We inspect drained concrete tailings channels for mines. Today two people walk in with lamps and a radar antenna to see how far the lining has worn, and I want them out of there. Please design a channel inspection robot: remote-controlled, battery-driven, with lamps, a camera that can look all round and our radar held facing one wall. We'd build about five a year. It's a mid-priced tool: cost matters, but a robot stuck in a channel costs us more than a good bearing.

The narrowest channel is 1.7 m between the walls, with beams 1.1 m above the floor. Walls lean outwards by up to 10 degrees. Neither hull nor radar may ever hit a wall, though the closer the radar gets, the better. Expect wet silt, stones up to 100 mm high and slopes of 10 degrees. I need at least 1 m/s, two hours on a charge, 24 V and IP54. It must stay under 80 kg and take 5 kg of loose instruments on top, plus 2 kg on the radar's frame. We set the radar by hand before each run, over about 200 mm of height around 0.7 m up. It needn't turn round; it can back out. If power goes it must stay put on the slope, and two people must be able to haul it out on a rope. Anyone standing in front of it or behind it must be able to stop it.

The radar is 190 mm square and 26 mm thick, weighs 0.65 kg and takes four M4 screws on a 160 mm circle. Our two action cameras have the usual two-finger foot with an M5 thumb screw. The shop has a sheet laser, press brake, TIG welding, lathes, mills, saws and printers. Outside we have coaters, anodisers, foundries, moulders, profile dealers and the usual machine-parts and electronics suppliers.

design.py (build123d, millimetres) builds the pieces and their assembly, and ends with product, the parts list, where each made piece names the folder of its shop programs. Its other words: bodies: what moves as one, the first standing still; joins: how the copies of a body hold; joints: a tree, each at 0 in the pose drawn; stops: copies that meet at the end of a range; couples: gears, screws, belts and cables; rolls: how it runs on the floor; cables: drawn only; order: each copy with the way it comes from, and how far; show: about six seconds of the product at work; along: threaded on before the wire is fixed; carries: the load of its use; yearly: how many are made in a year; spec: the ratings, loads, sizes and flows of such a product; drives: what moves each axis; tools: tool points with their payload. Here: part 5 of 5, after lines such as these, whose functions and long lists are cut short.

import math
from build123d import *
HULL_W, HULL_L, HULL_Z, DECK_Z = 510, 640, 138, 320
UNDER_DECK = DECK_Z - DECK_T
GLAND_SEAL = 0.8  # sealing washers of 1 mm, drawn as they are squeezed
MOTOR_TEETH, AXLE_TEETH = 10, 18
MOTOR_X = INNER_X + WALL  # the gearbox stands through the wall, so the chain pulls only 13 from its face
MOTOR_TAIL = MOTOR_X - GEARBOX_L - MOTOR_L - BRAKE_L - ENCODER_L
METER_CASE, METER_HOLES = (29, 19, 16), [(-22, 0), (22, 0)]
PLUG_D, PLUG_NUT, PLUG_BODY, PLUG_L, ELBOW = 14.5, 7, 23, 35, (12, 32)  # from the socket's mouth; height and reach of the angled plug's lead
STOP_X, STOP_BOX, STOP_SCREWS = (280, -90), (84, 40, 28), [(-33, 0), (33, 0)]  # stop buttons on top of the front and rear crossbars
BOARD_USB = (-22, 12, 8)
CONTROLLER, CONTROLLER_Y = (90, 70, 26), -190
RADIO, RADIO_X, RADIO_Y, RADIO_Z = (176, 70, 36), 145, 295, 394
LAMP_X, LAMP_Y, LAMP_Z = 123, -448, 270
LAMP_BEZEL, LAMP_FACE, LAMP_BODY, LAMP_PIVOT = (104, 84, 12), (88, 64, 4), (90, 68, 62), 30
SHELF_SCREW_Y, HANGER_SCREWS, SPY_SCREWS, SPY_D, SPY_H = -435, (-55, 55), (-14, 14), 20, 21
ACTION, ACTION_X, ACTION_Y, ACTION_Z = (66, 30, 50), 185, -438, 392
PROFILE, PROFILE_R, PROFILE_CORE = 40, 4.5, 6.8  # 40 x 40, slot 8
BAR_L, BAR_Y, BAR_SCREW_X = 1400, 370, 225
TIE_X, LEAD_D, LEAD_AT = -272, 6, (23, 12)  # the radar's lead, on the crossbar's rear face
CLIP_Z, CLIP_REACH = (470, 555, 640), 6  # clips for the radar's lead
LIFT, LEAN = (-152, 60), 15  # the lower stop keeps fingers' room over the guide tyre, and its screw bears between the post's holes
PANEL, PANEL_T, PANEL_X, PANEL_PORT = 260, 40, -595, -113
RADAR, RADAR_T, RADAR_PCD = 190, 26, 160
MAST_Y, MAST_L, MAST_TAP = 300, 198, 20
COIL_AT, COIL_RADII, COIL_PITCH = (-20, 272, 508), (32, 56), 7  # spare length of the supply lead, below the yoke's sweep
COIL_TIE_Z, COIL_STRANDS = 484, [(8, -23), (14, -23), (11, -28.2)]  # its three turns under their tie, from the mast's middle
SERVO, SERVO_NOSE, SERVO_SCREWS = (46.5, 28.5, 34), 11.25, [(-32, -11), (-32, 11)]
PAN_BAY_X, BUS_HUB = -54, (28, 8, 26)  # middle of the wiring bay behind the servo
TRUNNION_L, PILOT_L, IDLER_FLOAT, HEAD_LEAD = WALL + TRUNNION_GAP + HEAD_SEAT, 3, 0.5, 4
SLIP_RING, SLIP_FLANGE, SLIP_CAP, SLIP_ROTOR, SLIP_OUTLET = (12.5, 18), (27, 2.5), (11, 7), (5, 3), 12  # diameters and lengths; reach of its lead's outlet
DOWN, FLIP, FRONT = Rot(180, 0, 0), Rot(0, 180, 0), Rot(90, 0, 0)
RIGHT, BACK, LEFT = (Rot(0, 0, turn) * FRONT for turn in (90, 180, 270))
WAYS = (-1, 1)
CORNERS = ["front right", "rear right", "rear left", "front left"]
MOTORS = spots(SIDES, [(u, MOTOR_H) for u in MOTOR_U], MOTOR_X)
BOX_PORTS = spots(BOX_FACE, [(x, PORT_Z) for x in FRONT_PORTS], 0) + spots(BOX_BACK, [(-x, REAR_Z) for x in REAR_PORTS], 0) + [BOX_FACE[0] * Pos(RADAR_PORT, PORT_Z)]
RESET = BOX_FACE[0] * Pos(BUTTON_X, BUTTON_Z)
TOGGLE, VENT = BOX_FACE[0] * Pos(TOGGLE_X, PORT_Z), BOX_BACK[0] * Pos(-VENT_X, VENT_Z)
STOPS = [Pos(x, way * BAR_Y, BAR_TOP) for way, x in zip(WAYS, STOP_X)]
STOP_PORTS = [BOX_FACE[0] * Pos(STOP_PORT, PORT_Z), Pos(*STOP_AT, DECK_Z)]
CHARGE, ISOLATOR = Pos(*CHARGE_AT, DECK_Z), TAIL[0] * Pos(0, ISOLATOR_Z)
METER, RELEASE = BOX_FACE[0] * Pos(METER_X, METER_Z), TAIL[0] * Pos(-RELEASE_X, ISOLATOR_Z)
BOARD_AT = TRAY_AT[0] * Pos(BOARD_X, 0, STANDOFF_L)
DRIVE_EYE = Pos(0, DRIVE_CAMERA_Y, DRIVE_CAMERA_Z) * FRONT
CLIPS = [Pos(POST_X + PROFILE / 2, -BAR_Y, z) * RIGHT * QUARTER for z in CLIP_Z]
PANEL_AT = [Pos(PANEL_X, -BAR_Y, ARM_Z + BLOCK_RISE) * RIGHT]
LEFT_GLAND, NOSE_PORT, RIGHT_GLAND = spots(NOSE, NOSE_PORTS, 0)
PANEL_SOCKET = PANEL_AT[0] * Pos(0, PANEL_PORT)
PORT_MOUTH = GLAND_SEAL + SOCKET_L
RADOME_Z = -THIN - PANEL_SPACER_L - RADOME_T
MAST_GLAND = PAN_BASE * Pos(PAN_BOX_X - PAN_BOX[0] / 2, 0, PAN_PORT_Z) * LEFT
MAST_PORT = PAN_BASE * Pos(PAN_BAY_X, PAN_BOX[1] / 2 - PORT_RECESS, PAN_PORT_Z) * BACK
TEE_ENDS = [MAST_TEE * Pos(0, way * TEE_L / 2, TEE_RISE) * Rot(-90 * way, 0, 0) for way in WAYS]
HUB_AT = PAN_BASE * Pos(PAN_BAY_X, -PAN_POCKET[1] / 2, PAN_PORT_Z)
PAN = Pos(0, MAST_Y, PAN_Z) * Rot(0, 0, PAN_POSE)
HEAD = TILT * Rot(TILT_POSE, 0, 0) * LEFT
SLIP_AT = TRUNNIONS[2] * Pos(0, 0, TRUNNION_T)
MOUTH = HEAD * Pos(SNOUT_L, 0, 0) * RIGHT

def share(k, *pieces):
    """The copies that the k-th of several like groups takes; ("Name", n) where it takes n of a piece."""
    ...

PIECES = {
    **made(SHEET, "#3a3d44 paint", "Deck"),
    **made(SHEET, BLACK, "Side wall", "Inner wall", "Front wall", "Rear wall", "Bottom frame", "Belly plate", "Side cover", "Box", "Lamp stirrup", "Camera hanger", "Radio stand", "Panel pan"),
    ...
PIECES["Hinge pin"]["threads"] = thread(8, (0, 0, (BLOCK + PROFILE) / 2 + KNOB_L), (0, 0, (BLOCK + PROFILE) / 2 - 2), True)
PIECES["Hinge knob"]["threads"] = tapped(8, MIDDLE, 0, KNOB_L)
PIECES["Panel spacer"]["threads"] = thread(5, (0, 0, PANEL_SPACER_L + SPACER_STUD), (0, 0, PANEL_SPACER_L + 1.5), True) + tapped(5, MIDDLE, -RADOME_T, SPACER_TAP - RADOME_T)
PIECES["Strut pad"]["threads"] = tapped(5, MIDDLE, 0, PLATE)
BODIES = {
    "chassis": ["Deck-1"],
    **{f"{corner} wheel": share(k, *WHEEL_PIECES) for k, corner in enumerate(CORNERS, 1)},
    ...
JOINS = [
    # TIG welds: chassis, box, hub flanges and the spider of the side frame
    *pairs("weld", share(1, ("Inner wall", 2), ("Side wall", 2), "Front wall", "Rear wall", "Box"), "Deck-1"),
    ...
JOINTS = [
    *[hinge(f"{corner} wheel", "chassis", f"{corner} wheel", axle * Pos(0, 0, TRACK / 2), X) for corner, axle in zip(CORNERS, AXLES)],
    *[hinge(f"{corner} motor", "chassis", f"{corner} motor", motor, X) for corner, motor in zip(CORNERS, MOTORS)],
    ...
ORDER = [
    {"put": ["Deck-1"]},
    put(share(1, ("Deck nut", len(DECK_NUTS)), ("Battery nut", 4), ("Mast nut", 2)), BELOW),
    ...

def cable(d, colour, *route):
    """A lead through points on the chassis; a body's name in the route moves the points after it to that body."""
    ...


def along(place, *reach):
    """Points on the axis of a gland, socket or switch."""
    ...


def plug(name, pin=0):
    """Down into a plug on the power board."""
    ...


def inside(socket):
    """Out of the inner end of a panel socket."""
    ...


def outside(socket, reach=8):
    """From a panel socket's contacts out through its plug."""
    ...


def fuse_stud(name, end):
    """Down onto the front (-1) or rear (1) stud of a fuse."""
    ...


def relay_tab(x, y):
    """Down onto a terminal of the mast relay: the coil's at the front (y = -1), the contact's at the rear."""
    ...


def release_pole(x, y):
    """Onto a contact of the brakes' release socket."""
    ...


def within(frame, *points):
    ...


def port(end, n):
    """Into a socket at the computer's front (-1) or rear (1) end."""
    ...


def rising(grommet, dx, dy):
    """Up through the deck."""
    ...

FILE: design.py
def tail(k, rise):
    """Out of the tail of a gearmotor."""
    return along(MOTORS[k] * Pos(0, rise, MOTOR_TAIL - MOTOR_X), 0, -14)


def terminal(x):
    """Into the power terminals of the motor controller."""
    return [(x, CONTROLLER_Y + CONTROLLER[1] / 2 + y, UNDER_DECK - 17) for y in (30, 14, 0)]


def winding(frame, radii, rise, start, turns):
    """Points of a lead that is wound about a frame's z."""
    angles = [start + 45 * k for k in range(round(8 * turns) + 1)]
    return [(frame * Pos(radii[0] * math.cos(math.radians(a)), radii[1] * math.sin(math.radians(a)), rise * (a - start) / 360)).position for a in angles]


def tied_coil():
    """Points of the coil on the mast; each turn is drawn in to its place under the tie."""
    points = []
    for k, (x, y) in enumerate(COIL_STRANDS):
        turn = winding(Pos(*COIL_AT) * FRONT * Pos(0, 0, k * COIL_PITCH) * FLIP, COIL_RADII, -COIL_PITCH, -90, 5 / 8)
        points += turn[0 if k else 3:] + along(Pos(x, MAST_Y + y, COIL_TIE_Z), 3, -3)
    return points


# Supply
#   24 V, 60 A  two 12.8 V 24 Ah lithium batteries in series - main fuse - isolator - contactor - motor controller, 10 mm2;
#               across the contactor, a resistor pre-charges the controller and a diode returns its braking current to the batteries
#   24 V, 10 A  contactor's input stud - auxiliary fuse - power board, 1.5 mm2; the board fuses the floodlights (3 A), the converter (7.5 A) and the stop circuit and logic (3 A)
#   29 V, 4 A   an outside charger for eight lithium iron phosphate cells - charging socket - charging fuse - the batteries' side of the main fuse: with the isolator off, nothing else draws current and the charger ends by itself;
#               the socket lies inside the box, so the lid stands open as long as the charger is plugged in
#   24 V, 1 A   charging socket's terminals - release socket - release button on its 10 m lead, both poles - release socket - 2 A fuse on the power board - brakes, 1.5 mm2, the lead 1 mm2
#   12 V, 10 A  converter - computer, whose ports feed the radio and the radar (PoE) and the cameras (USB, 5 V)
#   12 V, 5 A   converter - mast fuse - mast relay - panel socket - mast tee - both servos, 1 mm2; the head camera has a core of its own from ahead of the relay
#    5 V, 2 A   regulator on the power board - watchdog, encoders and lamp switch
# Loads
#   four gear motors, 13 A peak each   motor controller, one channel a side, 2.5 mm2
#   four Hall encoders and brakes      power board, one six-core lead a motor; a brake takes 0.2 A to lift, and falls in without it
#   rear and front stop buttons        in series with a self-holding relay, which feeds the brakes and the coils of contactor and mast relay: either button cuts all six drives and drops the brakes
#   reset button                       the only way to pull that relay in again; the watchdog reads the relay, and switches coils and brakes on only once the speed commands are zero
#   release button                     lifts the brakes for towing while it is held, past the main fuse, the isolator, the board's relay and the watchdog; its lead takes the place of the closing plug that links the stop circuit,
#                                      so nothing drives meanwhile. The watchdog stops the drives at 24 V, which leaves charge to lift the brakes; with dead batteries, a 24 V pack in the charging socket does
#   watchdog                           USB lead from the computer; it sets the controller's speeds and reads the encoders and the lamp switch
#   battery meter                      across the converter's input
#   pan servo, 2.3 A peak              bus hub in the pan housing: 12 V through the mast tee and its panel socket, RS-485 and video through the gland
#   tilt servo and head camera         12 V, RS-485 and video go on from the hub through the mast tee and the slip ring in the idler trunnion, two ways a pole for the servo
# Lugs, the plugs inside the hull and the single cores of a lead are not drawn
CABLES = [
    # batteries and drives
    cable(6, "red", (82, 22, 396), (100, 22, 396), (122, 30, 386), (135, 48, 366), *fuse_stud("main", -1)),
    cable(6, "black", (-82, 22, 396), (-100, 28, 396), (-116, 60, 394), (-116, 118, 394), (-100, 150, 396), (-82, 156, 396)),
    cable(6, "red", *fuse_stud("main", 1)[::-1], (138, 95, 368), (137, 116, 376), (137, 136, 363), *rising(3, -4, -4)[::-1], (124, 166, 266), (84, 204, 256), (28, 224, 255), *along(ISOLATOR * Pos(-8, 0), -68, -52, -38)),
    cable(6, "red", *along(ISOLATOR * Pos(8, 0), -38, -56, -76), (14, 212, 250), (84, 192, 244), (134, 168, 260), *rising(3, 4, 4), (148, 142, 372), (152, 104, 392), (154, 20, 394), (158, -18, 390), (160, -30, 371)),
    cable(6, "red", (184, -30, 371), (180, -48, 384), (150, -62, 382), (108, -50, 366), *rising(1, 4, -3)[::-1], (84, -56, 276), (58, -84, 276), (26, -104, 292), *terminal(5)),
    cable(6, "black", (82, 156, 396), (102, 150, 394), (116, 110, 370), (112, 20, 362), (96, -22, 358), *rising(1, -4, 3)[::-1], (60, -58, 272), (10, -96, 288), *terminal(-5)),
    cable(5.5, "red", *tail(0, 6), (-66, -116, 218), (-72, -98, 250), (-54, -90, 284), (-32, -104, 297), *terminal(-26)),
    cable(5.5, "red", *tail(1, 6), (-66, 44, 205), (-72, 10, 210), (-60, -16, 236), (-38, -56, 264), (-20, -92, 292), *terminal(-16)),
    cable(5.5, "red", *tail(2, 6), (76, 118, 205), (112, 104, 218), (130, 70, 256), (112, -50, 258), (40, -92, 266), (18, -108, 290), *terminal(16)),
    cable(5.5, "red", *tail(3, 6), (68, -60, 216), (80, -76, 244), (66, -94, 284), (36, -106, 298), *terminal(26)),
    # encoders and brakes
    cable(4.5, "white", *tail(0, -8), (-72, -118, 196), (-94, -98, 232), (-97, -58, 268), *rising(0, -5, -5), (-112, -70, 362), (-148, -106, 384), (-162, -128, 383), *plug("motor 1")),
    cable(4.5, "white", *tail(1, -8), (-72, 48, 192), (-92, 6, 210), (-95, -28, 262), *rising(0, -5, 0), (-106, -64, 368), (-134, -106, 386), (-144, -128, 383), *plug("motor 2")),
    cable(4.5, "white", *tail(2, -8), (84, 124, 192), (124, 112, 212), (142, 70, 250), (110, -4, 250), (-50, -10, 254), (-84, -28, 272), *rising(0, 0, 5), (-98, -58, 372), (-118, -106, 388), (-126, -128, 383), *plug("motor 3")),
    cable(4.5, "white", *tail(3, -8), (66, -46, 196), (66, -22, 222), (20, -22, 244), (-68, -34, 262), *rising(0, 0, 0), (-94, -66, 366), (-104, -106, 386), (-108, -128, 383), *plug("motor 4")),
    # charging socket
    cable(3, "red", *fuse_stud("main", -1)[::-1], (143, 57, 364), (154, 58, 368), (164, 56, 364), *fuse_stud("charging", -1)),
    cable(3, "red", *fuse_stud("charging", 1)[::-1], (169, 94, 366), (166, 112, 371), (156, 134, 362), *rising(3, 4, -4)[::-1], (150, 142, 284), (166, 144, 282), *along(CHARGE * Pos(0, -2), -26, -18)),
    cable(3, "black", (82, 156, 396), (100, 160, 394), (126, 156, 370), *rising(3, -4, 4)[::-1], (144, 156, 280), (164, 152, 278), *along(CHARGE * Pos(0, 2), -26, -18)),
    # release socket: from the charging socket, on to the board, and in series with the rear stop
    cable(5, "red", *along(CHARGE * Pos(4, 0), -18, -26), (173, 162, 274), (150, 200, 274), (100, 240, 284), (10, 250, 290), (-32, 234, 282), (-54, 230, 266), (-62, 244, 259), *release_pole(-4, 3)),
    cable(5, "red", *release_pole(4, 3)[::-1], (-78, 236, 259), (-104, 196, 264), (-130, 156, 276), *rising(2, 6, 0), (-132, 134, 364), (-130, 104, 384), (-122, 20, 394), (-118, -80, 402),
          (-114, -140, 402), (-105, -166, 396), (-100, -166, 381), *plug("release")[1:]),
    cable(3, "yellow", *inside(STOP_PORTS[1] * Pos(2, 0)), (-157, 273, 290), (-146, 262, 260), (-122, 240, 244), (-96, 228, 244), (-74, 238, 249), *release_pole(0, -5)),
    # power board
    cable(3, "red", (160, -30, 371), (163, -22, 383), (182, 0, 384), (197, 40, 370), *fuse_stud("auxiliary", -1)),
    cable(3, "red", *fuse_stud("auxiliary", 1)[::-1], (201, 78, 370), (198, 44, 386), (178, 4, 394), (130, -46, 392), (40, -70, 384), (-46, -108, 386), *plug("supply", -1)),
    cable(3, "black", (82, 156, 396), (98, 140, 388), (106, 90, 350), (100, 4, 372), (30, -50, 376), (-42, -112, 381), *plug("supply", 1)),
    cable(3, "grey", (0, CONTROLLER_Y - CONTROLLER[1] / 2, 302), (0, -240, 302), (-30, -252, 296), (-64, -220, 290), (-78, -90, 280), *rising(0, 5, -5), (-86, -66, 364), (-90, -110, 382), *plug("controller")),
    cable(4.5, "red", *plug("converter")[::-1], (-50, -232, 388), (100, -258, 382), (142, -242, 358), (146, -224, 354), (146, -209, 354)),
    cable(4.5, "red", (146, -135, 354), (146, -118, 354), (130, -90, 358), (96, -80, 356), *port(1, 5)),
    cable(3, "yellow", *plug("rear stop")[::-1], (-179, -173, 382), (-190, -154, 386), (-200, -120, 380), (-190, -60, 376), (-178, 90, 388), (-156, 134, 366), *rising(2, -3, 0)[::-1],
          (-144, 164, 270), (-156, 226, 256), (-163, 257, 266), (-163, 271, 288), *inside(STOP_PORTS[1] * Pos(-2, 0))[::-1]),
    cable(4, "grey", *plug("coil")[::-1], (-156, -182, 384), (-110, -150, 394), (-40, -96, 396), (60, -74, 394), (150, -76, 366), (172, -66, 346), (172, -53, 344)),
    cable(2, "grey", *plug("mast relay", -1)[::-1], (-123, -203, 380), (-141, -178, 383), (-177, -148, 388), (-206, -112, 390), (-210, -60, 382), (-209, 40, 378), *relay_tab(-1, -1)),
    cable(2, "grey", *plug("mast relay", 1)[::-1], (-119, -201, 380), (-138, -175, 383), (-174, -145, 388), (-203, -111, 390), (-206, -60, 382), (-196, 40, 378), *relay_tab(1, -1)),
    cable(3, "red", *along(METER, -METER_CASE[2], -METER_CASE[2] - 10), (146, -270, 350), (154, -246, 354), (158, -224, 354), (158, -209, 354)),
    cable(3, "grey", *along(RESET, -24, -34), (-98, -262, 372), (-140, -228, 384), *plug("reset")),
    cable(3, "yellow", *inside(STOP_PORTS[0]), (86, -284, 370), (70, -268, 376), (-40, -258, 394), (-124, -228, 390), *plug("front stop")),
    # stop buttons on the crossbars
    cable(4.5, "black", *outside(STOP_PORTS[0], 4), (94, -380, 369), (110, -387, 371), (140, -386, 372), (190, -382, 372), *within(STOPS[0], *[(-STOP_BOX[0] / 2 - x, -10, 12) for x in (14, 0)])),
    cable(4.5, "black", *outside(STOP_PORTS[1], 6), (-161, 278, 388), (-164, 298, 398), (-166, 324, 394), (-161, 346, 382), (-148, 358, 374), *within(STOPS[1], (-STOP_BOX[0] / 2, -10, 12))),
    cable(3, "grey", *along(TOGGLE, -24, -34), (-62, -262, 376), (-112, -226, 383), *plug("lamp switch")),
    cable(3.5, "blue", *along(BOARD_AT * Pos(*BOARD_USB) * RIGHT, 0, 20), (-100, -150, 374), (-66, -124, 392), (-46, -92, 376), (-22, -82, 358), *port(1, 0)),
    # lamps and cameras
    cable(4.5, "black", (-LAMP_X, LAMP_Y + LAMP_BODY[2], LAMP_Z), *along(LEFT_GLAND, 30, -20), (-124, -200, 268), (-108, -60, 268), *rising(0, -5, 5), (-106, -56, 376), (-104, -130, 399), (-98, -186, 388), *plug("left lamp")),
    cable(4.5, "black", (LAMP_X, LAMP_Y + LAMP_BODY[2], LAMP_Z), *along(RIGHT_GLAND, 30, 10, -14, -26), (80, -258, 266), (-60, -200, 262), (-88, -80, 266), *rising(0, 0, -5), (-86, -70, 378), (-84, -130, 399), (-84, -186, 388), *plug("right lamp")),
    # the driving camera's lead hangs in a drip loop, which also lets its plug come off
    cable(4, "black", *within(NOSE_PORT, *[(0, -ELBOW[1] - down, PORT_MOUTH + ELBOW[0]) for down in (0, 7)]), (0, -349, 229), (0, -360, 225), (0, -371, 229), (0, -375, 240), (0, -375, 264),
          (0, -379, 275), *along(DRIVE_EYE, -5, 0)),
    cable(4, "black", *inside(NOSE_PORT), (-20, -262, 274), (-62, -160, 270), (-72, -56, 272), *rising(0, 5, 0), (-64, -50, 358), (-8, -68, 354), *port(1, 1)),
    cable(4.5, "white", *outside(BOX_PORTS[1], 4), (22, -380, 380), (8, -384, 406), (-18, -378, 438), (-52, -380, 458), (-80, -396, 448), (-102, -418, 412), (-128, -436, 383), (-ACTION_X + ACTION[0] / 2, ACTION_Y, 381)),
    cable(4.5, "white", *outside(BOX_PORTS[2], 4), (56, -379, 379), (42, -374, 400), (0, -358, 422), (-32, -358, 440), (-40, -381, 450), (-18, -396, 446), (30, -394, 414), (70, -396, 386), (98, -410, 390), (128, -430, 390), (ACTION_X - ACTION[0] / 2, ACTION_Y, 384)),
    cable(3, "black", *outside(BOX_PORTS[0]), (-3, -394, 365), (0, -408, 346), (0, SHELF_SCREW_Y + 13, DECK_Z + SPY_H)),
    *[cable(4, "black", *inside(BOX_PORTS[k]), *port(-1, n)) for k, n in enumerate((1, 2, 4))],
    # radar: from the panel's foot, twice round the arm, in a free loop that gives the carriage its travel, down the post in clips and through the tie on the crossbar
    cable(4, "black", "panel", *within(PANEL_SOCKET, (0, 0, GLAND_SEAL - 8), (0, 0.2, -11), (0, 4, -19.5), (0, 12, -23), (0, -PANEL_PORT - RADAR / 2, -23))),
    cable(LEAD_D, "black", "panel", *outside(PANEL_SOCKET), (-516, -386, 648), (-490, -422, 670), "carriage", (-456, -452, 726), (-434, -428, 772),
          (-424, -384, 790), (-423, -334, 794), (-423, -310, 752), (-421, -328, 702), (-412, -372, 704), (-404, -404, 726), (-398, -404, 766), (-388, -368, 782), (-381, -326, 772),
          (-381, -308, 738), (-380, -299, 696), "chassis", (-374, -292, 636), (-358, -290, 600), (-334, -294, 600), (-321, -308, 636), (-319, -321, 672), (-322, -346, 688), (-326, -367, 670),
          *[along(clip, CLIP_REACH)[0] for clip in CLIPS[::-1]], (-326, -368, 452), (-323, -350, 420), (-314, -344, 382), (-298, -346, 358), (-284, -347, 352),
          (TIE_X, LEAD_AT[0] - BAR_Y, DECK_Z + PROFILE / 2 + LEAD_AT[1]), (-262, -347, 352), (-244, -342, 361), *within(BOX_PORTS[6], *[(-ELBOW[1] - x, 0, PORT_MOUTH + ELBOW[0]) for x in (5, 0)])),
    cable(4, "black", *inside(BOX_PORTS[6]), (-176, -280, 364), (-80, -274, 348), (-22, -268, 350), *port(-1, 0)),
    # mast: two leads slant up from the box, and the supply lead's spare length is tied to the mast in a coil
    cable(3, "red", (156, -135, 360), (156, -118, 360), (130, -76, 372), (40, -52, 366), (-100, -8, 366), (-152, 30, 370), *fuse_stud("mast", -1)),
    cable(3, "red", *fuse_stud("mast", 1)[::-1], (-164, 85, 366), (-175, 82, 376), (-187, 80, 374), *relay_tab(1, 1)),
    cable(3, "red", *relay_tab(-1, 1)[::-1], (-205, 88, 376), (-186, 124, 382), (-140, 160, 378), (-106, 166, 364), *inside(BOX_PORTS[3] * Pos(2, 0))[::-1]),
    cable(2, "red", *fuse_stud("mast", 1)[::-1], (-156, 98, 368), (-138, 128, 380), (-108, 156, 372), (-94, 168, 364), *inside(BOX_PORTS[3] * Pos(0, 2.5))[::-1]),
    cable(3, "black", (162, -135, 360), (162, -116, 360), (134, -70, 374), (40, -46, 366), (-96, -2, 368), (-126, 40, 372), (-126, 130, 370), (-100, 160, 360), *inside(BOX_PORTS[3] * Pos(-2, 0))[::-1]),
    cable(6, "black", *outside(BOX_PORTS[3], 4), (-95, 262, 374), (-94, 268, 412), (-72, 270, 470), (-54, 272, 508),
          *tied_coil(), (17, 267, 458), (30, 282, 436), (41, 316, 430), (41, 345, 445), *along(TEE_ENDS[0], PLUG_L + 8, PLUG_L, 0)),
    cable(4, "black", *port(1, 3)[::-1], (20, -50, 350), (-104, -2, 352), (-122, 100, 350), (-112, 160, 348), (-90, 172, 351), (-72, 173, 358), *inside(BOX_PORTS[4])[::-1]),
    cable(6, "black", *outside(BOX_PORTS[4], 4), (-68, 261, 374), (-69, 264, 412), (-62, 262, 480), (-50, 276, 548), (-46, 326, 560), (-46, 400, 554), (-32, 436, 546), (-9, 436, 541), *along(MAST_GLAND, 36, 22, -7)),
    cable(2.5, "grey", *along(MAST_GLAND, -7, -9), *within(HUB_AT, (-11, 14, 0), (-9, 8, 0), (-9, 5, 0))),
    cable(4, "red", *along(MAST_PORT, GLAND_SEAL - 8), *within(HUB_AT, (0, 5, 0))),
    cable(2.5, "grey", *within(HUB_AT, (9, 5, 0), (9, 9, 0), (11.5, 15, 0), (17, 17.5, 0), (SERVO_NOSE - SERVO[0] - PAN_BAY_X, 17.5, 0))),
    # the head's lead stands in a free loop for the pan axis and ends in the slip ring, so tilting twists nothing
    cable(HEAD_LEAD, "black", *along(TEE_ENDS[1], 0, PLUG_L, PLUG_L + 6), (40, 362, 620), (37, 384, 620), (32, 410, 602), (24, 436, 606), (18, 440, 632), (18, 416, 652), (22, 382, 664), (30, 346, 674), "yoke",
          *within(PAN, (36, 24, 98), (46, 8, 92)), *within(SLIP_AT, *[(0, SLIP_OUTLET + up, SLIP_FLANGE[1] + SLIP_CAP[1] / 2) for up in (8, 0)])),
    cable(2.5, "grey", "head", *along(SLIP_AT, -SLIP_RING[1] - SLIP_ROTOR[1]), *within(HEAD, (0, -2, -18), (-1, -8, -16), (-8, -20, -17), (-20, -20, -18), (-27, -10, -19), (-27, -3, -17), (-27, 0, -12))),
    cable(2, "grey", "head", *along(SLIP_AT, -SLIP_RING[1] - SLIP_ROTOR[1]), *within(HEAD, (0, 2, -18), (-1, 8, -16), (-2, 18, -16), (4, 24, -15), (12, 20, -12), (14, 11, -9), (16, 7, -7), (20, 5, -6))),
    # radio
    cable(4, "black", *port(1, 4)[::-1], (64, -60, 346), (104, -10, 340), (114, 60, 340), (112, 150, 344), (96, 171, 352), (76, 173, 358), *inside(BOX_PORTS[5])[::-1]),
    cable(5, "black", *outside(BOX_PORTS[5], 20), (70, 273, 364.5), (70, 278, RADIO_Z - RADIO[2] / 2)),
]

product = {
    "name": "Channel inspection robot",
    "yearly": 5,
    "pieces": PIECES,
    "bodies": BODIES,
    "joins": JOINS,
    "joints": JOINTS,
    "stops": [
        {"joint": "panel height", "at": LIFT[0], "between": ["Glide-1", "End stop-1"]},
        {"joint": "panel height", "at": LIFT[1], "between": ["Glide-2", "End stop-2"]},
        *[{"joint": "panel lean", "at": way * LEAN, "between": ["Hinge block-1", "Arm-1"]} for way in WAYS],
        {"joint": "lid", "at": 0, "between": ["Lid-1", "Lid gasket-1"]},
        {"joint": "lid", "at": 90, "between": ["Moving leaf-1", "Fixed leaf-1"]},
    ],
    "couples": [
        *[{"follows": f"{corner} motor", "drive": f"{corner} wheel", "ratio": AXLE_TEETH / MOTOR_TEETH, "between": share(k, "Motor sprocket", "Axle sprocket"), "belt": chain}
          for k, (corner, chain) in enumerate(zip(CORNERS, ["Short chain-1", "Long chain-1", "Short chain-2", "Long chain-2"]), 1)],
    ],
    "rolls": {"along": [0, -1, 0], "wheels": [[f"{corner} wheel", f"Tyre-{k}"] for k, corner in enumerate(CORNERS, 1)]},
    "drives": [
        *[{"joint": f"{corner} wheel", "by": share(k, "Gearmotor", "Motor shaft"), "rated": 8.5, "peak": 22, "speed": 400, "brake": True} for k, corner in enumerate(CORNERS, 1)],
        *[{"joint": joint, "by": share(k, "Servo", "Servo horn"), "rated": 1, "peak": 4.1, "speed": 60} for k, joint in enumerate(("pan", "tilt"), 1)],
    ],
    "tools": [
        {"on": "Head camera-1", "at": list(MOUTH.position), "payload_kg": 0.2},
        {"on": "Radome-1", "at": list((PANEL_AT[0] * Pos(0, 0, RADOME_Z)).position), "payload_kg": 2},
    ],
    "carries": [{"on": ["Deck-1"], "newtons": 50}],
    "cables": CABLES,
    "order": ORDER,
    "show": [
        {"light": True, "seconds": 0.4},
        {"move": {"roll": 500, "front left guide": -380, "rear left guide": -395, "front right guide": 380, "rear right guide": 395, "pan": -70, "tilt": -15}, "seconds": 1.8},
        {"move": {"panel height": -150, "panel lean": -10, "tilt": -60}, "seconds": 1.2},
        {"move": {"pan": 110, "tilt": 5}, "seconds": 1.4},
        {"move": {"roll": 0, "front left guide": 0, "rear left guide": 0, "front right guide": 0, "rear right guide": 0, "pan": 0, "tilt": 0}, "seconds": 1.8},
    ],
    "spec": {"grams": 60000, "volts": 24, "ip": 54, "run_hours": 2},
}
